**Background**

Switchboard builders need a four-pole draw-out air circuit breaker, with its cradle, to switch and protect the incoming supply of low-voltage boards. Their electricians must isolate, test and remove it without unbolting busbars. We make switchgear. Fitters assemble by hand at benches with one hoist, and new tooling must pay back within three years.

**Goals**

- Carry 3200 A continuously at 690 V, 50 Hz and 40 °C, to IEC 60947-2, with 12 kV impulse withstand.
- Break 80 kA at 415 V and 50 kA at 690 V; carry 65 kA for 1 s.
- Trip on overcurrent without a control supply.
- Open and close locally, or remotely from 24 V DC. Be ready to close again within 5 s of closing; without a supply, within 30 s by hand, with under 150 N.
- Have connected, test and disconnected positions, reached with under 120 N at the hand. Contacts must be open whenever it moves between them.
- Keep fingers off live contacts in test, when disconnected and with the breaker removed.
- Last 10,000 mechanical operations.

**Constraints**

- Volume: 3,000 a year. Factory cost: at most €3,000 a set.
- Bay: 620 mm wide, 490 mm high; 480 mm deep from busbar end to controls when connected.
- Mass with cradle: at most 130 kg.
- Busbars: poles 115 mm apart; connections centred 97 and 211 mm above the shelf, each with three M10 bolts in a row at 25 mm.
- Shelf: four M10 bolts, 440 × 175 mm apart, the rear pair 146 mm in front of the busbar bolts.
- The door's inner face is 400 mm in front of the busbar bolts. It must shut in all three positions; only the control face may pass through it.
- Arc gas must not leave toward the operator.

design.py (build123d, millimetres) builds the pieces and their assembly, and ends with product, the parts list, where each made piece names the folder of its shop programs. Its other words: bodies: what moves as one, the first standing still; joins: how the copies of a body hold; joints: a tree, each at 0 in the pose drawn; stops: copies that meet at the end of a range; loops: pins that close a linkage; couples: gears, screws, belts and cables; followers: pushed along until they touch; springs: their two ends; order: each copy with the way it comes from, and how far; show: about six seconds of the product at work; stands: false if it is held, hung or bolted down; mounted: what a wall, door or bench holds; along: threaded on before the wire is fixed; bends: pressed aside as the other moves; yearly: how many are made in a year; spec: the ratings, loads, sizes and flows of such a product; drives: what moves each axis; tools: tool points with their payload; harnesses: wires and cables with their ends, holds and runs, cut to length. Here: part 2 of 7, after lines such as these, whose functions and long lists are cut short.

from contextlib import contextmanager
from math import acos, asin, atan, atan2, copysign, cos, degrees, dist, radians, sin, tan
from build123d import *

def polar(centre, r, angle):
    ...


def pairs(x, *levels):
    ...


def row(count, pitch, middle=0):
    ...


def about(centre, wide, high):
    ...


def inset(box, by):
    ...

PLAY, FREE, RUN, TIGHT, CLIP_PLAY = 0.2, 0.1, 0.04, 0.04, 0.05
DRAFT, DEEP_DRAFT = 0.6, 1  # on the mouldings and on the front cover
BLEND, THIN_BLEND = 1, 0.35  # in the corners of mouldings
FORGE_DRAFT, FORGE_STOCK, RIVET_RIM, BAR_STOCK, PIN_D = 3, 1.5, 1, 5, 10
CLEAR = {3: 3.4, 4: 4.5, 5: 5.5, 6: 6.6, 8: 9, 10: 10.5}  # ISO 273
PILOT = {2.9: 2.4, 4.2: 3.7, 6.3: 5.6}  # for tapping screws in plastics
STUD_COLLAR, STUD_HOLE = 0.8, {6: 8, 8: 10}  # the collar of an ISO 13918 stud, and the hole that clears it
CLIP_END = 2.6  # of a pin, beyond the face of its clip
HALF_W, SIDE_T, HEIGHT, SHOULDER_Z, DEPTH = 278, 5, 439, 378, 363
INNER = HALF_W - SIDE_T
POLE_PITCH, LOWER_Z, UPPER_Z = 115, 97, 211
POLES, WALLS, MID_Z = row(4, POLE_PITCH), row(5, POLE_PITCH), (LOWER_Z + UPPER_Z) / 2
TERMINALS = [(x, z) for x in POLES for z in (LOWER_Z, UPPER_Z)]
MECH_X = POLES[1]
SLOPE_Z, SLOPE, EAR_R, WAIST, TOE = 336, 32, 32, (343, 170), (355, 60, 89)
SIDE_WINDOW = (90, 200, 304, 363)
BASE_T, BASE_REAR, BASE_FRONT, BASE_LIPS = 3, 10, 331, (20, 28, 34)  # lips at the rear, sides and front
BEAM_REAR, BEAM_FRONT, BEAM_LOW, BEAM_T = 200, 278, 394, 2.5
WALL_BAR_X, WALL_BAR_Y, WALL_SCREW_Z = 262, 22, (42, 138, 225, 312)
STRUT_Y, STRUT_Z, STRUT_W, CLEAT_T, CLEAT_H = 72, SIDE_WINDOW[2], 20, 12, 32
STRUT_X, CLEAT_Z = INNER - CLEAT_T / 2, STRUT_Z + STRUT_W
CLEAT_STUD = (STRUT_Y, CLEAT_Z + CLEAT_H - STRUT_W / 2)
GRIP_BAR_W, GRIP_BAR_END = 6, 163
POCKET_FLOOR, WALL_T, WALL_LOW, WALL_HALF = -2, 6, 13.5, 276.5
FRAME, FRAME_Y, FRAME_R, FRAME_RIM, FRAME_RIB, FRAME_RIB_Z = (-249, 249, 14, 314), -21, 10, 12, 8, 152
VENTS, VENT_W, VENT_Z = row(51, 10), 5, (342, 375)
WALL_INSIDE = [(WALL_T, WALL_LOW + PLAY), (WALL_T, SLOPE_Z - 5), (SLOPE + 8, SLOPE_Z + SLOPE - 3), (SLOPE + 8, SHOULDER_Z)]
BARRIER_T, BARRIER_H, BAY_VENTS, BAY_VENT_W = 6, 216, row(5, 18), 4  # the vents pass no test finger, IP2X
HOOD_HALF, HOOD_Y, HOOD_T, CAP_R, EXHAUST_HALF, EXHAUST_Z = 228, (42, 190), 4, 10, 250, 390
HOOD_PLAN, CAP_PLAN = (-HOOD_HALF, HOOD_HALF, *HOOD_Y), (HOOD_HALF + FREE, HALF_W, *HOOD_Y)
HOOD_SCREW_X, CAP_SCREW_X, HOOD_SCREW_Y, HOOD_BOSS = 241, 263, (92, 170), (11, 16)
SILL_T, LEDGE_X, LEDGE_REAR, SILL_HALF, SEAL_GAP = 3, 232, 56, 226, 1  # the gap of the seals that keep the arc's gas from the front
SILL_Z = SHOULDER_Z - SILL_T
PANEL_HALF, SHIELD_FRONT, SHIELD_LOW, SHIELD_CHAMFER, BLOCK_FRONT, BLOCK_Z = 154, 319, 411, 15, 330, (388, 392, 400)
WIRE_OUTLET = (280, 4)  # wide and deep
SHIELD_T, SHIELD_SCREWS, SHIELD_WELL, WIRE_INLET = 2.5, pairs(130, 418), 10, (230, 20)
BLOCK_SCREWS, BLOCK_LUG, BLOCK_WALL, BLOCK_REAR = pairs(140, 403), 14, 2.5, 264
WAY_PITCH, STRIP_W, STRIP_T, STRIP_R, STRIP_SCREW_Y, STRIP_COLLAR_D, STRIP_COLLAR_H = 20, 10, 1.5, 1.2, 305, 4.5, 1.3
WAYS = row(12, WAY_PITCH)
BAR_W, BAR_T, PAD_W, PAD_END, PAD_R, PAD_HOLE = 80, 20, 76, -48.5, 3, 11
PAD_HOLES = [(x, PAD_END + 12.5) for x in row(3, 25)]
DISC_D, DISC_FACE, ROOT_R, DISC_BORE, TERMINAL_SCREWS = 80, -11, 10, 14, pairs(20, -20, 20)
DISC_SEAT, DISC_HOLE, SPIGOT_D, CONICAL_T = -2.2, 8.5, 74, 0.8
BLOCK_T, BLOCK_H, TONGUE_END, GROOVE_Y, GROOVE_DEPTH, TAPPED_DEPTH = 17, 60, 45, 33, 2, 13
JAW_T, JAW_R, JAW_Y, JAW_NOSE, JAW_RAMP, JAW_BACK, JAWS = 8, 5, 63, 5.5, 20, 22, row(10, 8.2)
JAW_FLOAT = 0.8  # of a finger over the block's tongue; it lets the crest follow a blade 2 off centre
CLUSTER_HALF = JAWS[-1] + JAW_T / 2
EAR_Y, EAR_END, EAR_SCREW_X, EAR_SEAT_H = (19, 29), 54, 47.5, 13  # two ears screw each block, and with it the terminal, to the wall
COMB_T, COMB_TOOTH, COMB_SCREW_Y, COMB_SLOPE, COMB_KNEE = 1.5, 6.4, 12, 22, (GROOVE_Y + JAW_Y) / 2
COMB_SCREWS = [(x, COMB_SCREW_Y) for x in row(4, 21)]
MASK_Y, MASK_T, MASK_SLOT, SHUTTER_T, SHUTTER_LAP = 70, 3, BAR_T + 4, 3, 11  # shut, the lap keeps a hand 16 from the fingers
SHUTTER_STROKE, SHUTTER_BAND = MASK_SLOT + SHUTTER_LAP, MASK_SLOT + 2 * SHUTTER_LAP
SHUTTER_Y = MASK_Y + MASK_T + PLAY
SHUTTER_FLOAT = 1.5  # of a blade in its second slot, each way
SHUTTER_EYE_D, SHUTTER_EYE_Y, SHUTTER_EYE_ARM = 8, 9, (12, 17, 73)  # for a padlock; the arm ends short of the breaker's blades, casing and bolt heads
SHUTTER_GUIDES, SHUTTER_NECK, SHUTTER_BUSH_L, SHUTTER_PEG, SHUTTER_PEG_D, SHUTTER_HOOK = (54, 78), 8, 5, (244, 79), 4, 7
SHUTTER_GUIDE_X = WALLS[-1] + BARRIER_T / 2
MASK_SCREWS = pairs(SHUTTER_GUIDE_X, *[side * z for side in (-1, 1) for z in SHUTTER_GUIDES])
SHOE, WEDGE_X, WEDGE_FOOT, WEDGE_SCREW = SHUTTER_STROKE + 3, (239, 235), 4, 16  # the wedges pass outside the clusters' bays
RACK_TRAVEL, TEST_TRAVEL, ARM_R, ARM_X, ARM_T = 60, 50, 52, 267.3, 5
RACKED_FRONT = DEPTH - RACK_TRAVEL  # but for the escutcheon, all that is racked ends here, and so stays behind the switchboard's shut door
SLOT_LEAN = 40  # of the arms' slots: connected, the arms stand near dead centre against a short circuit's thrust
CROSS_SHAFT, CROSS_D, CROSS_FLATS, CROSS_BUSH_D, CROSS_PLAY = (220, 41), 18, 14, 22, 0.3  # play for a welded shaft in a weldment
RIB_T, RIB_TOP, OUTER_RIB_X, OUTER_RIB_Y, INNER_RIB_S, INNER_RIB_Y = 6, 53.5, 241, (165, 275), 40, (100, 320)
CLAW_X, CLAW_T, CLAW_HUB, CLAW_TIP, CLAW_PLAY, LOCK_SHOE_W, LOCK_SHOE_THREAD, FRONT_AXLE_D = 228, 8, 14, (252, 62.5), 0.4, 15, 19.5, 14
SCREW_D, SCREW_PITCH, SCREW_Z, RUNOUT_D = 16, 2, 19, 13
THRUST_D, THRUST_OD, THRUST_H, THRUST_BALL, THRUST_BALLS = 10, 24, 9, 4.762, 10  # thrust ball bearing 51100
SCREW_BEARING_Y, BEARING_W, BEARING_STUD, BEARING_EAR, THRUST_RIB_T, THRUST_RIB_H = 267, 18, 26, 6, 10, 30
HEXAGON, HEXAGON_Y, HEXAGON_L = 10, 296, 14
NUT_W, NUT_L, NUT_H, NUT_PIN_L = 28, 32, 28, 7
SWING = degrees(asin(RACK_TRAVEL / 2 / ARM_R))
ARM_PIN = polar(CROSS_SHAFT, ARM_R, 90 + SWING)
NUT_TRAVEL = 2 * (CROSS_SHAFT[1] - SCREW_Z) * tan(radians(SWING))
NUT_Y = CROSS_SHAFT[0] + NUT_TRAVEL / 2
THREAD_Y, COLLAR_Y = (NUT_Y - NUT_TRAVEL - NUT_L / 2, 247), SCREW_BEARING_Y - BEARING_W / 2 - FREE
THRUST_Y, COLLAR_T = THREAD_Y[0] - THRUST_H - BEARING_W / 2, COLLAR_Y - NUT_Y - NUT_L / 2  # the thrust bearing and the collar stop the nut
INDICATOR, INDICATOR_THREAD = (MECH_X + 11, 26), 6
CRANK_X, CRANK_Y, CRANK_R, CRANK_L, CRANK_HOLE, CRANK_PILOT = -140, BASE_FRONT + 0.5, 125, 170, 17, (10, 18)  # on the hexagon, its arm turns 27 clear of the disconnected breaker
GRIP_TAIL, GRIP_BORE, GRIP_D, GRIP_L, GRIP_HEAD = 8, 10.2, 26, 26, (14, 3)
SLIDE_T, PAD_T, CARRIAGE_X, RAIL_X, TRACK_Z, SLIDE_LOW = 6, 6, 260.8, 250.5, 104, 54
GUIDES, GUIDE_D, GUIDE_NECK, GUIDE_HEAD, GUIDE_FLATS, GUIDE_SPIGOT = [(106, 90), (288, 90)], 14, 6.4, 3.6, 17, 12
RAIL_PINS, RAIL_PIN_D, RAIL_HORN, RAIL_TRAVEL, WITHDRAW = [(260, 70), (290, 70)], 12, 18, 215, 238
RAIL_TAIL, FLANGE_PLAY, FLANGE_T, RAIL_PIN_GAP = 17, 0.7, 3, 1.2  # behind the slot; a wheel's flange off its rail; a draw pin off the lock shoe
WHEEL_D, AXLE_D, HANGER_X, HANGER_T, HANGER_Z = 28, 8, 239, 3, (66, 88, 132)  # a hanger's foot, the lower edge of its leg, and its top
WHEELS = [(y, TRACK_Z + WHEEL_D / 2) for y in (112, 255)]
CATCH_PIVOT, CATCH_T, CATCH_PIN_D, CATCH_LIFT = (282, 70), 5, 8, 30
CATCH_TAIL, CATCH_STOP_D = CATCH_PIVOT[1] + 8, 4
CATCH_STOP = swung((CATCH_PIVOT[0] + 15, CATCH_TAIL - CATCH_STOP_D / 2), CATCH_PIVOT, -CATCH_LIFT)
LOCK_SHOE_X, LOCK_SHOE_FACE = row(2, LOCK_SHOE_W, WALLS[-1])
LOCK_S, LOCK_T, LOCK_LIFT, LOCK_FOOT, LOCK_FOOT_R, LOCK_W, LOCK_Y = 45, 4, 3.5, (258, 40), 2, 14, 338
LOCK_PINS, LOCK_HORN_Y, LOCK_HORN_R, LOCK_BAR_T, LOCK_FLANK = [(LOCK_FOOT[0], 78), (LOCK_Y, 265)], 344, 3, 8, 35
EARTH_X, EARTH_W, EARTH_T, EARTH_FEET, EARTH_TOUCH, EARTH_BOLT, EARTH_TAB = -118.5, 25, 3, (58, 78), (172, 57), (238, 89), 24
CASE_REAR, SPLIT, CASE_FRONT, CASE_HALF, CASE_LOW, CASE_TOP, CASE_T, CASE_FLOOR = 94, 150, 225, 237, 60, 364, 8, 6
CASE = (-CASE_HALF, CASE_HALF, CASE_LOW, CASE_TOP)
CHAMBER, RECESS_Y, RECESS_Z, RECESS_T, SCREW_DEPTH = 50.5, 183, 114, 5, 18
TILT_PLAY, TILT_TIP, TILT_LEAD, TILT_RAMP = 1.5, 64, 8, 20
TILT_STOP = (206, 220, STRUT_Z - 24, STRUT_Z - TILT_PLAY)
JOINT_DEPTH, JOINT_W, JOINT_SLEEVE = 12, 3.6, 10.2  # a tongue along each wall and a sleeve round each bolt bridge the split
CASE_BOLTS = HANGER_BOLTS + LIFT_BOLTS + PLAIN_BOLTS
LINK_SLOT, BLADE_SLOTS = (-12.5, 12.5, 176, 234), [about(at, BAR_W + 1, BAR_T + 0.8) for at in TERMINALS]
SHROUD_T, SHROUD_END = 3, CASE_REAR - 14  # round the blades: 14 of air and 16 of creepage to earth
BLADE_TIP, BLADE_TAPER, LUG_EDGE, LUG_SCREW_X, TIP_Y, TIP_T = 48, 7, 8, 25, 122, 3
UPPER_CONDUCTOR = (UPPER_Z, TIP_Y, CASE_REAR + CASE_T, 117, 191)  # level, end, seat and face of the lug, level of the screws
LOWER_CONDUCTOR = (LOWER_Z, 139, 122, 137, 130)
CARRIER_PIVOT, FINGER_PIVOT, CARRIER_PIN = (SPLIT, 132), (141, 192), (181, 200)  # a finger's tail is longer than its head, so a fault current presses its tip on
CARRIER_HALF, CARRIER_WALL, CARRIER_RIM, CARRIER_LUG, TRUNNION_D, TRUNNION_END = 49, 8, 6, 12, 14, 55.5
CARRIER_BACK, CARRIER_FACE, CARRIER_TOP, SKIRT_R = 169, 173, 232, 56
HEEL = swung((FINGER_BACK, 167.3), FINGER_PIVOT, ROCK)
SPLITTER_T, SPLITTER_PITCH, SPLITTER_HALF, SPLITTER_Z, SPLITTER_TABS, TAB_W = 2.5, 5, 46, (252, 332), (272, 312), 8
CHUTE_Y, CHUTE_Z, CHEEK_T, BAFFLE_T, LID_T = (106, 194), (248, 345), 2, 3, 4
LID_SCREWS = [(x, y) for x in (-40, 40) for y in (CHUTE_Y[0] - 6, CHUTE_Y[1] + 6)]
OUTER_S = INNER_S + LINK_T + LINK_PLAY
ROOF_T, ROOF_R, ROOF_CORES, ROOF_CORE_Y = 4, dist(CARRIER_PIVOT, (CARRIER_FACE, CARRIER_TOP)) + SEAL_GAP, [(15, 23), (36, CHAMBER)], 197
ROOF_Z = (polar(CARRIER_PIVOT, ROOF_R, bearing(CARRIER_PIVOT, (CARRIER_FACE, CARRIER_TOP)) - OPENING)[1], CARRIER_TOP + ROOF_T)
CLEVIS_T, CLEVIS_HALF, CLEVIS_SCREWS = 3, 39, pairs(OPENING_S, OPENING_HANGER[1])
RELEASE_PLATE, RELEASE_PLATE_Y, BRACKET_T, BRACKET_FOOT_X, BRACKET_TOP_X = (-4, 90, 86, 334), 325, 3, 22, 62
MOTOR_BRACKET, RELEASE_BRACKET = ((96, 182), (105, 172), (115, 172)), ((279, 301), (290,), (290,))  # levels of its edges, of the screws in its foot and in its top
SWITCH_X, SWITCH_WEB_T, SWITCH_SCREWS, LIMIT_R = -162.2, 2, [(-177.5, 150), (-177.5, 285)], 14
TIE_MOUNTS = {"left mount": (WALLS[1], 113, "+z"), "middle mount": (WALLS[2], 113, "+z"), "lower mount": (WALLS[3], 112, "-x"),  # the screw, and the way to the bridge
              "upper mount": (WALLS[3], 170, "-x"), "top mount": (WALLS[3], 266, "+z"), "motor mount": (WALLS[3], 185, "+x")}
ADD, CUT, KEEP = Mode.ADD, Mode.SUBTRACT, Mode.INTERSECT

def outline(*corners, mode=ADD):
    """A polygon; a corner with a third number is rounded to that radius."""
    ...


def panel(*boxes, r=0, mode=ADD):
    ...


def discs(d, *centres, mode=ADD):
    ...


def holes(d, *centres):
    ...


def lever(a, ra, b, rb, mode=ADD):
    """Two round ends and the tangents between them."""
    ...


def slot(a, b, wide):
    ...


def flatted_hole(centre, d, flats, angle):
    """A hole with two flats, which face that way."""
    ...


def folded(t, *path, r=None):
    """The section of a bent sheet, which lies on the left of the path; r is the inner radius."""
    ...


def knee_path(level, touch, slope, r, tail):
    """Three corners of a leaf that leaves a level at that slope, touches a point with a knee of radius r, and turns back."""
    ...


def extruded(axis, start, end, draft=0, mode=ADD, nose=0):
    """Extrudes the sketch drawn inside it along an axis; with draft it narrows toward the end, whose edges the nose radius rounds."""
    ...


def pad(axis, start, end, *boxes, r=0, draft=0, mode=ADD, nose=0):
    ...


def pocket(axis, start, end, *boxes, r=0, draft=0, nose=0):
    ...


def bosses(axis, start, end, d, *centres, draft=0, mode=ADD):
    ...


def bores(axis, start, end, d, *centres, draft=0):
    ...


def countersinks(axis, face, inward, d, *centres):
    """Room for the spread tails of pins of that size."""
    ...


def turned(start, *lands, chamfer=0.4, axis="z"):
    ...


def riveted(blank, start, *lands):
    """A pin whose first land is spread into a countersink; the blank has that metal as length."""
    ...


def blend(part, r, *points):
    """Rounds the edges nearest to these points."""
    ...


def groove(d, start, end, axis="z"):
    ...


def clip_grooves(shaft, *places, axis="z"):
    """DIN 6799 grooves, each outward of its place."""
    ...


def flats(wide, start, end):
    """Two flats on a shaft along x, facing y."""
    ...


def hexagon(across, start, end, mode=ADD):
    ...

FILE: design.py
def make_wall_bar():
    half = INNER - WALL_BAR_X
    with BuildPart() as bar:
        with extruded("y", 0, BAR_STOCK):
            panel((-half, half, WALL_SCREW_Z[0] - 12, WALL_SCREW_Z[-1] + 12), r=3)
            holes(7, *[(0, z) for z in WALL_SCREW_Z])
    return bar.part


def make_hood_ledge():
    with BuildPart() as ledge:
        with extruded("z", -BAR_STOCK / 2, BAR_STOCK / 2):
            panel((LEDGE_X, INNER, LEDGE_REAR, HOOD_SCREW_Y[1] + 10), r=2)
            holes(CLEAR[4], *[(x, y) for x in (HOOD_SCREW_X, CAP_SCREW_X) for y in HOOD_SCREW_Y])
    return ledge.part


def make_grip_bar():
    """Widens the lower edge of the lifting window."""
    with BuildPart() as bar:
        pad("z", -BAR_STOCK / 2, BAR_STOCK / 2, (INNER - GRIP_BAR_W, INNER, SIDE_WINDOW[0], GRIP_BAR_END))
    return bar.part


def make_strut_cleat():
    """Located on a weld pin, and welded to the side plate; the strut bears up against it."""
    with BuildPart() as cleat:
        with extruded("x", -CLEAT_T / 2, CLEAT_T / 2):
            panel(about((STRUT_Y, CLEAT_Z + CLEAT_H / 2), STRUT_W, CLEAT_H))
            holes(STUD_HOLE[6], CLEAT_STUD)
        bores("z", CLEAT_Z, CLEAT_Z + TAPPED_DEPTH, 5, (0, STRUT_Y))
    return cleat.part


def make_strut():
    """Takes the 4 kN with which a short circuit lifts each of the breaker's tilt stops."""
    with BuildPart() as strut:
        with extruded("z", 0, STRUT_W):
            Rectangle(2 * INNER - 1, STRUT_W)
            holes(CLEAR[5], *pairs(STRUT_X, 0))
    return strut.part


def ear_screws():
    return [(x + u, level) for x, z in TERMINALS for u, level in pairs(EAR_SCREW_X, z)]


def make_terminal_wall():
    left, right, low, high = inset(FRAME, FRAME_RIM - FRAME_RIB / 2)
    edges = [left, *WALLS[1:4], right]
    pockets = [inset((x0, x1, *levels), FRAME_RIB / 2) for x0, x1 in zip(edges, edges[1:]) for levels in ((low, FRAME_RIB_Z), (FRAME_RIB_Z, high))]
    wall_screws, mask_screws = pairs(WALL_BAR_X, *WALL_SCREW_Z), [(x, MID_Z + z) for x, z in MASK_SCREWS]
    decks = row(2, BARRIER_H - BARRIER_T, MID_Z)  # the floor and the roof of the clusters' bays
    with BuildPart() as wall:
        with extruded("x", -INNER, INNER):
            outline((0, WALL_LOW), *WALL_INSIDE, (SLOPE, SHOULDER_Z - PLAY), (SLOPE, SLOPE_Z + SLOPE), (0, SLOPE_Z))
        pad("y", 0, MASK_Y, (-INNER, INNER, 0, HEIGHT), draft=DRAFT, mode=KEEP)
        with extruded("x", -WALL_HALF, WALL_HALF):  # laps the side plates
            outline((0, WALL_LOW), (0, SLOPE_Z), (POCKET_FLOOR, SLOPE_Z + POCKET_FLOOR), (POCKET_FLOOR, WALL_LOW + FREE))
        pad("y", POCKET_FLOOR, FRAME_Y, FRAME, r=FRAME_R, draft=DRAFT)
        pocket("y", FRAME_Y, POCKET_FLOOR, *pockets, r=1, draft=DRAFT)
        pocket("y", 0, MASK_Y, *[(x - VENT_W / 2, x + VENT_W / 2, *VENT_Z) for x in VENTS], draft=DRAFT)
        bores("y", POCKET_FLOOR, WALL_T, SPIGOT_D + 2 * PLAY, *TERMINALS, draft=DRAFT)
        bores("y", POCKET_FLOOR, POCKET_FLOOR + PLAY, DISC_D + 2 * PLAY, *TERMINALS, draft=DRAFT)  # so that the discs' screws clamp copper alone
        pad("y", WALL_T, MASK_Y, *[about((x, MID_Z), BARRIER_T, BARRIER_H) for x in WALLS], draft=DRAFT)
        pad("y", WALL_T, MASK_Y, about((0, MID_Z), 2 * POLES[-1] + BAR_W, BARRIER_T), draft=DRAFT)
        pad("y", WALL_T, MASK_Y, *[about((0, z), 2 * WALLS[-1], BARRIER_T) for z in decks], draft=DRAFT)
        pocket("y", MASK_Y, WALL_T + 10, *[about((x + u, z), BAY_VENT_W, 2 * BARRIER_T) for x in POLES for u in BAY_VENTS for z in decks], draft=DRAFT)
        pad("y", WALL_T, TONGUE_END, *[about((x + u, level), 4, 2 * JAW_BACK) for x, z in TERMINALS for u, level in pairs(CLUSTER_HALF + PLAY + 2, z)], draft=DRAFT)  # key the clusters and keep their fingers in
        pocket("y", TONGUE_END, EAR_Y[0], *[about(at, 2 * EAR_SCREW_X, BAR_T + 1) for at in TERMINALS], draft=DRAFT)
        pad("y", WALL_T, EAR_Y[0], *[(x + side * (CLUSTER_HALF + 1), x + side * (EAR_END + 2), *row(2, EAR_SEAT_H, z)) for x, z in TERMINALS for side in (-1, 1)], draft=DRAFT)
        bores("y", EAR_Y[0], POCKET_FLOOR + 4, PILOT[6.3], *ear_screws(), draft=DRAFT)
        bosses("y", WALL_T, MASK_Y, 11, *mask_screws, draft=DRAFT)
        bores("y", MASK_Y, MASK_Y - 14, PILOT[4.2], *mask_screws, draft=DRAFT)
        bosses("y", WALL_T, WALL_BAR_Y, 16, *wall_screws, draft=DRAFT)
        bores("y", WALL_BAR_Y, WALL_T, PILOT[6.3], *wall_screws, draft=DRAFT)
    return wall.part


def exhaust():
    pocket("z", SHOULDER_Z, EXHAUST_Z, (-EXHAUST_HALF, EXHAUST_HALF, 0, HOOD_Y[0] + 14), draft=DRAFT)


def hood_lugs(x, wall):
    """Screw lugs that stand off the wall at that place."""
    wide, high = HOOD_BOSS
    pad("z", SHOULDER_Z, SHOULDER_Z + high, *[(wall, x + copysign(wide / 2, x - wall), y - wide / 2, y + wide / 2) for y in HOOD_SCREW_Y], r=1, draft=DRAFT)
    bores("z", SHOULDER_Z, SHOULDER_Z + high - 3, PILOT[4.2], *[(x, y) for y in HOOD_SCREW_Y], draft=DRAFT)


def make_hood():
    """A cooling chamber over each pole; all open into the slot at the rear. Its skirts reach down to the chutes' lids."""
    left, right, rear, front = inset(HOOD_PLAN, HOOD_T / 2)
    edges = [left, *WALLS[1:4], right]
    with BuildPart() as hood:
        pad("z", SHOULDER_Z, HEIGHT, HOOD_PLAN, draft=DRAFT)
        pocket("z", SHOULDER_Z, HEIGHT - HOOD_T, *[inset((x0, x1, rear, front), HOOD_T / 2) for x0, x1 in zip(edges, edges[1:])], r=3, draft=DRAFT, nose=2 * BLEND)
        exhaust()
        pad("z", SHOULDER_Z, SILL_Z, (PLAY - SILL_HALF, SILL_HALF - PLAY, HOOD_Y[1] - HOOD_T, HOOD_Y[1]), draft=DRAFT)
        pad("z", SHOULDER_Z, SILL_Z, *[(x - HOOD_T / 2, x + HOOD_T / 2, CHUTE_Y[0], front) for x in WALLS[1:4]], draft=DRAFT)
        for side in (-1, 1):
            hood_lugs(side * HOOD_SCREW_X, side * right)
    return hood.part


def make_hood_cap(left=False):
    _, outer, rear, front = inset(CAP_PLAN, HOOD_T)
    screws = [(CAP_SCREW_X, y) for y in HOOD_SCREW_Y]
    with BuildPart() as inside:
        pad("z", SHOULDER_Z, HEIGHT - HOOD_T, (0, outer, rear, front), draft=DRAFT)
        fillet(inside.edges().group_by(Axis.Z)[-1].sort_by(Axis.X)[-1], CAP_R - HOOD_T)
        bores("z", HEIGHT - HOOD_T, SHOULDER_Z, HOOD_BOSS[0], *screws, draft=DRAFT)
    with BuildPart() as cap:
        pad("z", SHOULDER_Z, HEIGHT, CAP_PLAN, draft=DRAFT)
        fillet(cap.edges().group_by(Axis.Z)[-1].sort_by(Axis.X)[-1], CAP_R)
        add(inside.part, mode=CUT)
        exhaust()
        bores("z", SHOULDER_Z, SHOULDER_Z + 14, PILOT[4.2], *screws, draft=DRAFT)
        if left:
            mirror(about=Plane.YZ, mode=Mode.REPLACE)
    return cap.part


def make_sill():
    """Keeps the arc's gas off the terminals and the ledges."""
    with BuildPart() as sill:
        with extruded("z", 0, SILL_T):
            panel((PLAY - INNER, INNER - PLAY, WALL_INSIDE[-1][0] + PLAY, HOOD_Y[1]))
            panel((-SILL_HALF, SILL_HALF, CHUTE_Y[0] - SEAL_GAP / 2, DEPTH), r=5, mode=CUT)
            holes(CLEAR[4], *pairs(HOOD_SCREW_X, *HOOD_SCREW_Y), *pairs(CAP_SCREW_X, *HOOD_SCREW_Y))
    return sill.part


def shield_form(wall):
    """The outside, or with a wall the room inside; two wells, open below, go down to the screws."""
    r = SHIELD_WELL / 2 + wall
    with BuildPart() as form:
        pad("y", BEAM_FRONT, SHIELD_FRONT - wall, inset((-PANEL_HALF, PANEL_HALF, SHIELD_LOW, HEIGHT), wall), draft=DRAFT)
        chamfer(form.edges().group_by(Axis.Y)[-1].sort_by(Axis.Z)[-1], SHIELD_CHAMFER - 0.6 * wall)
        with extruded("y", SHIELD_FRONT, BEAM_FRONT + SHIELD_T - wall, DRAFT, CUT):
            for x, z in SHIELD_SCREWS:
                lever((x, z), r, (x, BEAM_LOW), r)
        if wall:
            fillet(form.edges().filter_by_position(Axis.Y, BEAM_FRONT + wall, SHIELD_FRONT), BLEND)
    return form.part


def make_terminal_shield():
    """Covers the terminal screws; their wires rise through it and leave at the top."""
    with BuildPart() as shield:
        add(shield_form(0))
        add(shield_form(SHIELD_T), mode=CUT)
        for (wide, deep), z in ((WIRE_INLET, SHIELD_LOW), (WIRE_OUTLET, HEIGHT)):
            pocket("y", BEAM_FRONT, BEAM_FRONT + deep, about((0, z), wide, 4 * SHIELD_T), draft=DRAFT)
        bores("y", BEAM_FRONT, BEAM_FRONT + SHIELD_T, CLEAR[4], *SHIELD_SCREWS)
    return shield.part


def make_terminal_block():
    """A trough for each terminal, and one at each end for the screws into the beam."""
    (low, floor, top), back = BLOCK_Z, BEAM_FRONT + BLOCK_WALL
    ribs = [BLOCK_WALL / 2 - PANEL_HALF, *row(len(WAYS) + 1, WAY_PITCH), PANEL_HALF - BLOCK_WALL / 2]
    with BuildPart() as block:
        pad("z", low, top, (-PANEL_HALF, PANEL_HALF, BLOCK_REAR, BLOCK_FRONT), draft=DRAFT)
        pocket("z", top, floor, (-HALF_W, HALF_W, 0, BEAM_FRONT + PLAY), *[(a + BLOCK_WALL / 2, b - BLOCK_WALL / 2, back, DEPTH) for a, b in zip(ribs, ribs[1:])],
               r=1.5 * BLEND, draft=DRAFT, nose=BLEND)
        pad("z", floor, SHIELD_LOW - 2, *[(x - BLOCK_LUG / 2, x + BLOCK_LUG / 2, BEAM_FRONT, back + FREE) for x, _ in BLOCK_SCREWS], draft=DRAFT)
        bosses("z", floor, floor + STRIP_T, 2, *[(x + u, y) for x in WAYS for u, y in pairs(STRIP_W / 2 + 1 + FREE, BLOCK_FRONT - 5)])  # guide the strips
        bores("y", BEAM_FRONT - 1, back + 1, CLEAR[4], *BLOCK_SCREWS)
        pocket("z", floor, floor - STRIP_COLLAR_H - PLAY, *[inset((x, x, STRIP_SCREW_Y, DEPTH), -STRIP_COLLAR_D / 2 - PLAY) for x in WAYS], r=2, draft=DRAFT)  # for the strips' collars
        bores("z", floor, low, 3.3, *[(x, STRIP_SCREW_Y) for x in WAYS], draft=DRAFT)
    return block.part


def make_contact_strip(collar=True):
    """Wraps the block's front edge: the track below, the screw terminal for a fork lug above."""
    (low, floor, _), front = BLOCK_Z, BLOCK_FRONT + STRIP_R
    with BuildPart() as strip:
        with extruded("x", -STRIP_W / 2, STRIP_W / 2):
            folded(STRIP_T, (STRIP_SCREW_Y - 6, floor), (front, floor), (front, low), (BLOCK_REAR + 4, low), r=STRIP_R)
        if collar:
            bosses("z", floor, floor - STRIP_COLLAR_H, STRIP_COLLAR_D, (0, STRIP_SCREW_Y))
        bores("z", floor - STRIP_COLLAR_H, floor + STRIP_T, 3, (0, STRIP_SCREW_Y))
    return strip.part


# ---- Cradle: terminals, clusters and shutter
def make_terminal():
    half, root = BAR_T / 2, BAR_T / 2 + ROOT_R + 1
    with BuildPart() as terminal:
        with extruded("x", -PAD_W / 2, PAD_W / 2):
            outline((PAD_END, -half), (DISC_FACE, -half, ROOT_R), (DISC_FACE, -root), (POCKET_FLOOR, -root), (POCKET_FLOOR, root), (DISC_FACE, root), (DISC_FACE, half, ROOT_R), (PAD_END, half))
        fillet(terminal.edges().filter_by(Axis.Z).group_by(Axis.Y)[0], PAD_R)
        bosses("y", PAD_END, POCKET_FLOOR, DISC_D, mode=KEEP)
        bosses("y", DISC_FACE, POCKET_FLOOR, DISC_D)
        bosses("y", POCKET_FLOOR, WALL_T, SPIGOT_D)
        chamfer(terminal.edges().group_by(Axis.Y)[-1], 0.5)
        bores("y", PAD_END, DISC_SEAT, DISC_BORE, *TERMINAL_SCREWS)
        bores("y", DISC_SEAT, WALL_T, DISC_HOLE, *TERMINAL_SCREWS)
        bores("z", -half, half, PAD_HOLE, *PAD_HOLES)
    return terminal.part


def terminal_forging():
    end, face, half, rim = PAD_END - FORGE_STOCK, DISC_FACE - FORGE_STOCK, BAR_T / 2 + 1, DISC_D + 3 * FORGE_STOCK
    foot = half + (face - end) * tan(radians(FORGE_DRAFT))
    with BuildPart() as forging:
        with extruded("x", -rim, rim):
            outline((end, -half), (face, -foot, ROOT_R - 2), (face, -rim), (POCKET_FLOOR, -rim), (POCKET_FLOOR, rim), (face, rim), (face, foot, ROOT_R - 2), (end, half))
        bosses("y", POCKET_FLOOR, end - 1, rim, draft=FORGE_DRAFT, mode=KEEP)
        bosses("y", POCKET_FLOOR, WALL_T + 1, rim, draft=FORGE_DRAFT)
    return forging.part


def cluster_block_forging():
    half, tongue = CLUSTER_HALF + 2.7, BAR_T / 2 + 1.1
    with BuildPart() as forging:
        pad("z", 0, BLOCK_H / 2, (-half, half, WALL_T - 2.7, WALL_T + BLOCK_T + 1), draft=FORGE_DRAFT)
        pad("z", 0, tongue, (-half, half, WALL_T, TONGUE_END), draft=FORGE_DRAFT)
        blend(forging, 2, (0, WALL_T + BLOCK_T, tongue))
        pad("z", 0, tongue, (-EAR_END, EAR_END, EAR_Y[0] - FORGE_STOCK, EAR_Y[1] + FORGE_STOCK), draft=FORGE_DRAFT)
        blend(forging, 2, *[(x, y, tongue / 2) for x, y in pairs(half, *EAR_Y)])
        mirror(about=Plane.XY)
    return forging.part


def make_cluster_block():
    with BuildPart() as block:
        add(cluster_block_forging())
        pad("z", -BLOCK_H, BLOCK_H, (-CLUSTER_HALF, CLUSTER_HALF, WALL_T, MASK_Y), (-BAR_W, BAR_W, *EAR_Y), mode=KEEP)
        bores("y", WALL_T, TONGUE_END, 8, *TERMINAL_SCREWS)
        bores("y", *EAR_Y, CLEAR[6], *pairs(EAR_SCREW_X, 0))
        for side in (-1, 1):
            pocket("y", *EAR_Y, *[(end * CLUSTER_HALF, end * BAR_W, side * BAR_T / 2, side * BLOCK_H) for end in (-1, 1)])
            pocket("x", -BAR_W, BAR_W, (GROOVE_Y, MASK_Y, side * BAR_T / 2, side * BAR_T))  # the fingers rest here while the blade is out
            bores("x", -BAR_W, BAR_W, 2 * JAW_R, (GROOVE_Y, side * (BAR_T / 2 - GROOVE_DEPTH + JAW_R)))
            bores("z", side * BLOCK_H / 2, side * (BLOCK_H / 2 - TAPPED_DEPTH), 5, *COMB_SCREWS)
    return block.part


def make_cluster_finger():
    """Its heel rocks in the block's groove; the blade's taper lifts its nose, and goes 15 past it."""
    heel, land, crown = BAR_T / 2 - GROOVE_DEPTH + JAW_R, BAR_T / 2 + JAW_FLOAT, 10
    relief, crest, nose = knee_path(BAR_T / 2 + 1.5, (JAW_Y, BAR_T / 2), JAW_RAMP, crown, JAW_NOSE)
    with BuildPart() as finger:
        with extruded("x", -JAW_T / 2, JAW_T / 2):
            outline((GROOVE_Y - JAW_R, heel), (GROOVE_Y, land), (TONGUE_END + 1, land), relief, (*crest, crown), (*nose, 1.5), (nose[0], JAW_BACK, 4), (GROOVE_Y - JAW_R, JAW_BACK, 4))
            discs(2 * JAW_R, (GROOVE_Y, heel))
    return finger.part


def make_cluster_spring():
    """Each tooth presses its finger with 80 N, half at the heel and half at the nose."""
    half, r = JAWS[-1] + COMB_TOOTH / 2, 4 * COMB_T
    path = knee_path(BLOCK_H / 2, (COMB_KNEE, JAW_BACK), COMB_SLOPE, r + COMB_T, 5.5)
    with BuildPart() as comb:
        with extruded("x", -half, half):
            folded(COMB_T, (WALL_T + 0.5, BLOCK_H / 2), *path, r=r)
        pocket("z", 0, BLOCK_H, *[(a + COMB_TOOTH / 2, b - COMB_TOOTH / 2, path[0][0] - 3, MASK_Y) for a, b in zip(JAWS, JAWS[1:])], r=0.7)
        bores("z", 0, BLOCK_H, CLEAR[5], *COMB_SCREWS)
    return comb.part


def make_shutter_mask():
    with BuildPart() as mask:
        with extruded("y", 0, MASK_T):
            RectangleRounded(2 * WALLS[-1] + 20, BARRIER_H + 8, 4)
            panel(*[about((x, z - MID_Z), BAR_W + 4, MASK_SLOT) for x, z in TERMINALS], *[about(at, 11, 2 * SHOE + 4) for at in pairs(WEDGE_X[0], 0)], r=1.5, mode=CUT)
            holes(CLEAR[4], *MASK_SCREWS)
    return mask.part


def make_shutter_blade(drilled=True):
    """Drawn open; the wedges bear on the round shoes under its legs. One slot guides it, and the other lets it shrink and swell.

    When the blades are shut, their eyes stand side by side, and a padlock through both holds them.
    """
    inner, outer, top, shoe = SHUTTER_GUIDE_X - 13, SHUTTER_PEG[0] + 4, SHUTTER_GUIDES[1] + SHUTTER_STROKE, SHOE + SHUTTER_T / 2
    with BuildPart() as blade:
        with extruded("y", 0, SHUTTER_T):
            panel(about((outer / 2, UPPER_Z - MID_Z + SHUTTER_STROKE), outer, SHUTTER_BAND), (inner, outer, shoe, top + 9))
        bosses("x", inner, outer, SHUTTER_T, (SHUTTER_T / 2, shoe))
        bosses("y", SHUTTER_T, SHUTTER_HOOK - 0.5, 5.5, SHUTTER_PEG, draft=DRAFT)
        bosses("y", SHUTTER_HOOK - 0.5, SHUTTER_HOOK + 2.5, SHUTTER_PEG_D, SHUTTER_PEG)
        bores("y", 0, SHUTTER_HOOK - 2.5, 2, SHUTTER_PEG, draft=DRAFT)  # cores the peg's foot
        mirror(about=Plane.YZ)
        (foot, front, root), low = SHUTTER_EYE_ARM, SHUTTER_STROKE - SHUTTER_EYE_D
        pad("y", 0, SHUTTER_T, (SHUTTER_FLOAT, foot, low, root))
        pad("y", SHUTTER_T, front, (SHUTTER_FLOAT, SHUTTER_FLOAT + SHUTTER_T, low, root), draft=DRAFT)
        if drilled:
            bores("x", 0, foot, SHUTTER_EYE_D, (SHUTTER_EYE_Y, SHUTTER_STROKE))
        with extruded("y", 0, SHUTTER_T, mode=CUT):
            for x, play in ((-SHUTTER_GUIDE_X, PLAY), (SHUTTER_GUIDE_X, SHUTTER_FLOAT)):
                lever((x, SHUTTER_GUIDES[0] - 0.5), SHUTTER_NECK / 2 + play, (x, top - play), SHUTTER_NECK / 2 + play)
    return blade.part


def make_shutter_bush():
    neck = SHUTTER_T + 2 * PLAY
    with BuildPart() as bush:
        bosses("z", neck, 0, SHUTTER_NECK, draft=DRAFT)
        bosses("z", neck, SHUTTER_BUSH_L, 14, draft=DRAFT)
        blend(bush, BLEND / 2, (0, SHUTTER_NECK / 2, neck))
        for end in (0, SHUTTER_BUSH_L):
            bores("z", end, neck, CLEAR[4] + 2 * abs(end - neck) * tan(radians(DRAFT)), draft=DRAFT)
    return bush.part


def make_shutter_wedge():
    """Holds the shutter open until the blades are clear of it. The shutter covers the slots at the test position, and laps them fully when disconnected."""
    crest = SHUTTER_Y + SHUTTER_T / 2 - (RACK_TRAVEL - SHUTTER_STROKE) + 0.7
    tip, heel, root, foot = crest - SHOE + 1.5, SHUTTER_Y + 2 * SHUTTER_T, CASE_REAR - WEDGE_FOOT, WEDGE_SCREW + 5.5
    side = [(tip, 1.5), (crest, SHOE, 3), (heel, SHOE, 2), (root - 2, foot - 1.5), (root + 0.5, foot - 1.5)]
    with BuildPart() as wedge:
        with extruded("x", *WEDGE_X, draft=DRAFT):
            outline(*[(y, -z, *r) for y, z, *r in side], *side[::-1])
        pad("x", WEDGE_X[0], WALLS[-1] - 6, (root - FREE, CASE_REAR, -foot, foot), draft=DRAFT)
        blend(wedge, 0.8 * BLEND, (WEDGE_X[1], root, 0))
        bores("y", root - 1, CASE_REAR, CLEAR[4], (WALLS[-1], -WEDGE_SCREW), (WALLS[-1], WEDGE_SCREW))
    return wedge.part


# ---- Cradle: racking drive
def make_lead_screw():
    with BuildPart() as screw:
        turned(THRUST_Y - BEARING_W / 2, (THRUST_D, THREAD_Y[0]), (SCREW_D, THREAD_Y[1]), (RUNOUT_D, COLLAR_Y - COLLAR_T), (21, COLLAR_Y),
               (SCREW_D - FREE, HEXAGON_Y), (12, HEXAGON_Y + HEXAGON_L), chamfer=0.6)
        with extruded("z", HEXAGON_Y, HEXAGON_Y + HEXAGON_L, mode=CUT):
            Circle(SCREW_D)
            RegularPolygon(HEXAGON / 2, 6, major_radius=False, mode=CUT)
    return screw.part


def make_racking_nut():
    """Slides on the base, which keeps it from turning."""
    with BuildPart() as nut:
        pad("z", BASE_T + FREE, BASE_T + FREE + NUT_H, about((0, 0), NUT_W, NUT_L))
        bosses("x", -NUT_W / 2 - NUT_PIN_L, NUT_W / 2 + NUT_PIN_L, PIN_D, (0, SCREW_Z))
        bores("y", -NUT_L, NUT_L, SCREW_D, (0, SCREW_Z))
        bores("y", NUT_L / 2, NUT_L / 2 - INDICATOR_THREAD - 3, 3, (INDICATOR[0] - MECH_X, INDICATOR[1]))
    return nut.part


def make_bearing_block(d, drilled=True):
    r, foot, ear = SCREW_D / 2 + 3, BEARING_STUD + 9, BASE_T + BEARING_EAR
    with BuildPart() as block:
        with extruded("y", -BEARING_W / 2, BEARING_W / 2):
            outline((-foot, BASE_T, 1), (foot, BASE_T, 1), (foot, ear, 1), (r, ear, 5.5), (r, SCREW_Z), (-r, SCREW_Z), (-r, ear, 5.5), (-foot, ear, 1))
            discs(2 * r, (0, SCREW_Z))
            holes(d, (0, SCREW_Z))
        if drilled:
            bores("z", BASE_T, ear, STUD_HOLE[8], *pairs(BEARING_STUD, 0))
    return block.part


def make_base_rib(ends, eye=0):
    """Stiffens the base and carries the cross shaft, in a slot that lies square to the forks' thrust in the connected position."""
    (y, _), (rear, front), low = CROSS_SHAFT, ends, BASE_LIPS[0]
    with BuildPart() as rib:
        with extruded("x", -RIB_T / 2, RIB_T / 2):
            outline((rear, BASE_T), (front, BASE_T), (front, low, 4), (y + 28, RIB_TOP, 6), (y - 28, RIB_TOP, 6), (rear, low, 4))
            slot(CROSS_SHAFT, polar(CROSS_SHAFT, 40, 90 + SWING), CROSS_D + CROSS_PLAY + PLAY)
            if eye:
                holes(eye, CROSS_SHAFT)
    return rib.part


def make_thrust_rib():
    """Welded between the inner ribs behind a bearing block, it takes the lead screw's thrust off the block's studs."""
    half, top = INNER_RIB_S - RIB_T / 2, BASE_T + THRUST_RIB_H
    with BuildPart() as rib:
        with extruded("y", -THRUST_RIB_T / 2, THRUST_RIB_T / 2):
            panel((-half, half, BASE_T, top))
            slot((0, SCREW_Z), (0, top), CRANK_HOLE)
            panel((-NUT_W / 2 - 1, NUT_W / 2 + 1, INDICATOR[1] - 3, RIB_TOP), r=3, mode=CUT)  # clears the position rod
    return rib.part


def make_cross_shaft_bush():
    """Pressed into an outer rib, it keeps the shaft in its slot, and locates it by the claw."""
    face = OUTER_RIB_X + RIB_T / 2
    with BuildPart() as bush:
        bosses("z", CLAW_X + CLAW_T / 2 + 0.5, face, CROSS_BUSH_D + TIGHT)
        bosses("z", face, face + 3, CROSS_BUSH_D + 3)
        bores("z", 0, HALF_W, CROSS_D + CROSS_PLAY)
    return bush.part


def make_position_rod():
    """Its grooves stand at the base's front in the connected and test positions, and its end when disconnected."""
    with BuildPart() as rod:
        turned(NUT_Y + NUT_L / 2 - INDICATOR_THREAD, (3, BASE_FRONT + NUT_TRAVEL))
        for travel in (0, TEST_TRAVEL):
            turn = radians(SLOT_LEAN) + asin(travel * cos(radians(SLOT_LEAN)) / ARM_R - sin(radians(SWING + SLOT_LEAN)))
            mark = BASE_FRONT + NUT_TRAVEL / 2 + (CROSS_SHAFT[1] - SCREW_Z) * tan(turn)
            groove(2.5, mark, mark + 0.8)
    return rod.part


def make_cross_shaft():
    end = ARM_X + ARM_T
    with BuildPart() as shaft:
        bosses("x", -end, end, CROSS_D - RUN)
        for side in (-1, 1):
            flats(CROSS_FLATS + TIGHT, side * ARM_X, side * end)
    return shaft.part


def make_racking_fork():
    way = SWING - 90
    with BuildPart() as fork:
        with extruded("x", 0, SLIDE_T):
            discs(30, CROSS_SHAFT)
            with Locations(polar(CROSS_SHAFT, 16, way)):
                RectangleRounded(32, 26, 3, rotation=way)
            slot(polar(CROSS_SHAFT, CROSS_SHAFT[1] - SCREW_Z - 0.5, way), polar(CROSS_SHAFT, 40, way), PIN_D + PLAY)
            holes(CROSS_D + FREE, CROSS_SHAFT)
    return fork.part


def make_locking_claw():
    """Rises before the breaker's shoe as it comes home, and takes a short circuit's thrust, 7.5 kN a side, off catch and carriage."""
    (y, z), (face, tip) = CROSS_SHAFT, CLAW_TIP
    with BuildPart() as claw:
        with extruded("x", -CLAW_T / 2, CLAW_T / 2):
            outline((y, z - CLAW_HUB), (face + 1, z - CLAW_HUB, 14), (face + 13.5, tip, 3), (face, tip, 2.5), (face, z + CLAW_HUB, 1), (y, z + CLAW_HUB))
            discs(2 * CLAW_HUB, CROSS_SHAFT)
            holes(CROSS_D + FREE, CROSS_SHAFT)
    return claw.part


def make_racking_arm():
    with BuildPart() as arm:
        with extruded("x", 0, ARM_T):
            lever(CROSS_SHAFT, 17, ARM_PIN, 11)
            flatted_hole(CROSS_SHAFT, CROSS_D - RUN - TIGHT, CROSS_FLATS, SWING)
            holes(PIN_D, ARM_PIN)
    return arm.part


def make_arm_pin():
    with BuildPart() as pin:
        turned(0, (PIN_D + TIGHT, ARM_T + SLIDE_T))
    return pin.part


def make_crank_socket():
    with BuildPart() as socket:
        turned(0, (SCREW_D - FREE, CRANK_L))
        bores("z", 0, CRANK_PILOT[1], CRANK_PILOT[0])
        hexagon(HEXAGON + PLAY, 0, HEXAGON_L, CUT)
    return socket.part


def make_crank_arm():
    with BuildPart() as arm:
        with extruded("y", 0, BAR_STOCK):
            lever((0, 0), 14, (-CRANK_R, 0), 11)
            holes(SCREW_D, (0, 0))
            holes(GRIP_TAIL, (-CRANK_R, 0))
        countersinks("y", 0, 1, GRIP_TAIL, (-CRANK_R, 0))
    return arm.part


def make_crank_grip():
    end = BAR_STOCK + PLAY + GRIP_L
    with BuildPart() as grip:
        turned(end - GRIP_L, (GRIP_D, end), chamfer=1)
        bores("z", 0, end, GRIP_BORE)
        bores("z", end - GRIP_HEAD[1] - PLAY, end, GRIP_HEAD[0] + 1)
    return grip.part


def make_grip_pin(blank=False):
    end, (head, high) = BAR_STOCK + PLAY + GRIP_L, GRIP_HEAD
    with BuildPart() as pin:
        riveted(blank, 0, (GRIP_TAIL, BAR_STOCK), (PIN_D, end - high), (head, end))
    return pin.part


# ---- Cradle: carriages, rails, interlock and earth
def make_slide_pad(front):
    y, z = GUIDES[front]
    with BuildPart() as plate:
        with extruded("x", 0, PAD_T):
            panel(about((y, z - 6), 40 if front else 70, 42), r=4)
            holes(GUIDE_SPIGOT, (y, z))
    return plate.part


def make_guide_bush():
    """Its spigot passes the wheels' load into the welded pad."""
    with BuildPart() as bush:
        turned(2 - PAD_T, (GUIDE_SPIGOT - PLAY, 0), (GUIDE_D, GUIDE_NECK), (20, GUIDE_NECK + GUIDE_HEAD))
        pad("z", -PAD_T, 2 * GUIDE_NECK, about((0, 0), GUIDE_FLATS, 30), mode=KEEP)
        bores("z", -PAD_T, 2 * GUIDE_NECK, 8)
    return bush.part


def make_carriage():
    """Its horn pushes the breaker out by the rear wheel; the draw pin pulls it in by the catch."""
    rear, front, horn, top = GUIDES[0][0] - RACK_TRAVEL - 13, RACKED_FRONT, WHEELS[0][0] - WHEEL_D / 2, WHEELS[0][1] + 6
    with BuildPart() as carriage:
        with extruded("x", 0, SLIDE_T):
            outline((rear, SLIDE_LOW, 4), (front, SLIDE_LOW, 4), (front, TRACK_Z, 4), (horn, TRACK_Z, 3), (horn, top, 3), (horn - 14, top, 3), (horn - 26, TRACK_Z, 3), (rear, TRACK_Z, 4))
            for y, z in GUIDES:
                slot((y - RACK_TRAVEL - 1, z), (y + 1, z), GUIDE_D + PLAY)
            slot(*[polar(ARM_PIN, rise / cos(radians(SLOT_LEAN)), 90 - SLOT_LEAN) for rise in (-1, CROSS_SHAFT[1] + ARM_R - ARM_PIN[1] + 1)], PIN_D + PLAY)
            holes(PIN_D, *RAIL_PINS)
        for face, inward in ((0, 1), (SLIDE_T, -1)):
            countersinks("x", face, inward, PIN_D, *RAIL_PINS)
    return carriage.part

def make_rail_pin(blank=False, end=RAIL_X - PLAY - CLIP_END):
    with BuildPart() as pin:
        riveted(blank, -SLIDE_T, (PIN_D, 0), (18, CARRIAGE_X - RAIL_X - SLIDE_T - PLAY), (RAIL_PIN_D, CARRIAGE_X - end))
        clip_grooves(RAIL_PIN_D, CARRIAGE_X - RAIL_X + PLAY)
    return pin.part


def make_draw_pin(blank=False):
    """The rear pin of each rail reaches on into the catch."""
    return make_rail_pin(blank, LOCK_SHOE_FACE + RAIL_PIN_GAP)


def make_rail():
    """Its horn stops the breaker's front wheel."""
    (first, z), (second, _) = RAIL_PINS
    rear, horn, top = first - RAIL_TRAVEL - RAIL_TAIL, WHEELS[1][0] + WITHDRAW - RAIL_TRAVEL + WHEEL_D / 2, TRACK_Z + RAIL_HORN
    with BuildPart() as rail:
        with extruded("x", 0, SLIDE_T):
            outline((rear, SLIDE_LOW, 4), (RACKED_FRONT, SLIDE_LOW, 4), (RACKED_FRONT, top, 3), (horn, top, 3), (horn, TRACK_Z, 3), (rear, TRACK_Z, 4))
            slot((first - RAIL_TRAVEL + FREE, z), (second - FREE, z), RAIL_PIN_D + PLAY)
    return rail.part


def make_catch():
    """Rides up over the draw pin and drops behind it; a thumb on its tail lifts it. Tail and heel stop on the dowel between them."""
    (y, z), r, throat, heel, end = RAIL_PINS[0], RAIL_PIN_D / 2, CATCH_PIVOT[0] + 10, CATCH_STOP[1] - CATCH_STOP_D / 2 - PLAY, RACKED_FRONT
    with BuildPart() as catch:
        with extruded("x", 0, CATCH_T):
            outline((y - r - PLAY, z - r, 1), (y - r - PLAY, z + r, 2), (y + r + 3, z + r, 2), (y + r + 6, z - 10, 3), (end - 2, z - 10, 2), (end - 2, heel, 2), (throat, heel, 3),
                    (throat, CATCH_TAIL, 3), (end, CATCH_TAIL, 2), (end, CATCH_TAIL + 7, 2), (y, z + 20, 6), (y - 28, z + 14, 2), (y - r - 5, z - r, 1))
            holes(CATCH_PIN_D + FREE, CATCH_PIVOT)
    return catch.part


def make_headed_pin(d, grip, play=RUN):
    with BuildPart() as pin:
        turned(-2, (1.5 * d, 0), (d - play, grip + 2.2))
        clip_grooves(d, grip)
    return pin.part


def make_interlock_bar():
    """The interlock rod drops into its notches when connected and in test, and off the ramp at its front when disconnected."""
    (y, z), slope = LOCK_FOOT, radians(LOCK_FLANK)
    root, top = z - LOCK_FOOT_R / cos(slope), z - LOCK_FOOT_R + LOCK_LIFT - FREE
    toe = polar((y + RACK_TRAVEL, root), 6, -LOCK_FLANK)
    with BuildPart() as bar:
        with extruded("x", -LOCK_BAR_T / 2, LOCK_BAR_T / 2):
            outline((y - 12, BASE_T), (toe[0], BASE_T), toe, (y + RACK_TRAVEL - (top - root) / tan(slope), top), (y - 12, top))
            for notch in ((y, root), (y + TEST_TRAVEL, root)):
                outline((*notch, 1), polar(notch, 12, LOCK_FLANK), polar(notch, 12, 180 - LOCK_FLANK), mode=CUT)
    return bar.part


def make_earth_spring():
    top, r = BASE_T + EARTH_T, 2 * EARTH_T
    with BuildPart() as spring:
        with extruded("x", -EARTH_W / 2, EARTH_W / 2):
            folded(EARTH_T, *knee_path(top, EARTH_TOUCH, 45, r + EARTH_T, 30)[::-1], (EARTH_FEET[0] - 10, top), r=r)
        bores("z", BASE_T, top, STUD_HOLE[6], *[(0, y) for y in EARTH_FEET])
    return spring.part


# ---- Breaker: casings and wheels
def at_poles(*places):
    """Points or boxes of one pole, in all four."""
    return [(x + place[0], place[1]) if len(place) == 2 else (x + place[0], x + place[1], *place[2:]) for x in POLES for place in places]


def casing_half(face, mouth):
    """Four chambers, open to the split and, as far as the chutes' mouth, to the top."""
    floor, low, roof = face + copysign(CASE_T, SPLIT - face), CASE_LOW + CASE_FLOOR, CASE_TOP - CASE_FLOOR
    pad("y", SPLIT, face, CASE, r=5, draft=DRAFT)
    pocket("y", SPLIT, floor, *at_poles((-CHAMBER, CHAMBER, low, roof)), draft=DRAFT)
    pocket("y", SPLIT, mouth, *at_poles((-CHAMBER, CHAMBER, low, HEIGHT)), draft=DRAFT)
    ledge = CHUTE_Z[0] + abs(floor - mouth) * tan(radians(DRAFT))
    for side in (-1, 1):
        pad("y", floor, SPLIT, *at_poles((side * (SPLITTER_HALF - 2), side * (CHAMBER + 2), ledge - 7, ledge)), draft=DRAFT)  # carries the chute
        pad("y", floor, SPLIT, *at_poles((side * (SPLITTER_HALF + CHEEK_T + FREE), side * (CHAMBER + 2), ledge - 3, ledge + 12)), draft=DRAFT)  # centres it
        pad("y", floor, mouth, *at_poles((side * (SPLITTER_HALF - 2), side * (CHAMBER + 2), ledge + 26, ledge + 30)), draft=DRAFT)  # and stops its cheeks
        pad("y", floor, mouth, *at_poles((side * 35, side * 45, CHUTE_Z[1] - 3, roof + 2)), draft=DRAFT)  # takes the lid's screw
    bores("z", CASE_TOP, CASE_TOP - SCREW_DEPTH, PILOT[4.2], *at_poles(*LID_SCREWS), draft=DRAFT)
    for x in POLES:
        bores("x", x - TRUNNION_END - PLAY, x + TRUNNION_END + PLAY, TRUNNION_D + PLAY, CARRIER_PIVOT)


def bolt_holes(face):
    bores("y", face, SPLIT, 6.3 + 2 * abs(face - SPLIT) * tan(radians(DRAFT)), *CASE_BOLTS, draft=DRAFT)


def casing_joint(grow, mode):
    """The tongues and sleeves, or, grown, the room for them."""
    walls = [inset((x, x, CASE_LOW + 5, CASE_TOP - 5), -JOINT_W / 2 - grow) for x in WALLS]
    pad("y", SPLIT, SPLIT + JOINT_DEPTH + grow, *walls, r=1, draft=DRAFT, mode=mode)
    bosses("y", SPLIT, SPLIT + JOINT_DEPTH + grow, JOINT_SLEEVE + 2 * grow, *CASE_BOLTS, draft=DRAFT, mode=mode)


def make_rear_casing():
    floor = CASE_REAR + CASE_T
    with BuildPart() as casing:
        casing_half(CASE_REAR, CHUTE_Y[0])
        casing_joint(0, ADD)
        for end in (CASE_REAR, SPLIT + JOINT_DEPTH):
            bolt_holes(end)
        pad("y", CASE_REAR, TILT_TIP, *[(side * TILT_STOP[0], side * TILT_STOP[1], *TILT_STOP[2:]) for side in (-1, 1)], r=2, draft=DRAFT)  # reach under the strut, lest a fault tip the breaker
        with extruded("x", -CASE_HALF, CASE_HALF, mode=CUT):  # their lead-in
            with Locations((TILT_TIP + TILT_LEAD, TILT_STOP[3])):
                Rectangle(3 * TILT_LEAD, TILT_LEAD, rotation=TILT_RAMP, align=(Align.CENTER, Align.MIN))
        pad("y", CASE_REAR, SHROUD_END, *[inset(box, -SHROUD_T) for box in BLADE_SLOTS], r=SHROUD_T, draft=DRAFT)
        pocket("y", floor, SHROUD_END, *BLADE_SLOTS, draft=DRAFT)
        bosses("y", floor, LOWER_CONDUCTOR[2], 13, *at_poles(*pairs(LUG_SCREW_X, LOWER_CONDUCTOR[4])), draft=DRAFT)
        for _, _, seat, _, screws in (UPPER_CONDUCTOR, LOWER_CONDUCTOR):
            bores("y", seat, CASE_REAR, 7, *at_poles(*pairs(LUG_SCREW_X, screws)), draft=DRAFT)
        bores("y", CASE_REAR, CASE_REAR + SCREW_DEPTH, PILOT[4.2], *pairs(WALLS[-1], MID_Z - WEDGE_SCREW, MID_Z + WEDGE_SCREW), draft=DRAFT)
    return casing.part


def bracket_screws():
    return [(BRACKET_FOOT_X, z) for z in MOTOR_BRACKET[1] + RELEASE_BRACKET[1]] + [(POLES[3] + x, z) for x, z in CLEVIS_SCREWS] + SWITCH_SCREWS


def tie_screws():
    return [(x, z) for x, z, _ in TIE_MOUNTS.values()]


def seal_section(root, end, low, top, r):
    """A drafted rib, cut back to an arc about the carrier's pivot."""
    lean = (root - end) * tan(radians(DRAFT))
    outline((root, low), (root, top), (end, top - lean), (end, low + lean))
    holes(2 * r, CARRIER_PIVOT)


def gas_seals(x, floor):
    """A roof and a shelf that follow the carrier's top edge and its skirt, so that it shuts the link's slot off from the arc over its whole swing."""
    shelf = HEEL[1] + 1
    with BuildPart() as seals:
        for levels, r in ((ROOF_Z, ROOF_R), ((shelf - 5, shelf), SKIRT_R + SEAL_GAP)):
            with extruded("x", x - CHAMBER - 1, x + CHAMBER + 1):
                seal_section(floor + 1, CARRIER_FACE, *levels, r)
        pocket("y", SPLIT, CASE_FRONT, about((x, ROOF_Z[0]), 2 * OUTER_S + 3, 8), draft=DRAFT)  # clears the lobes
    return seals.part
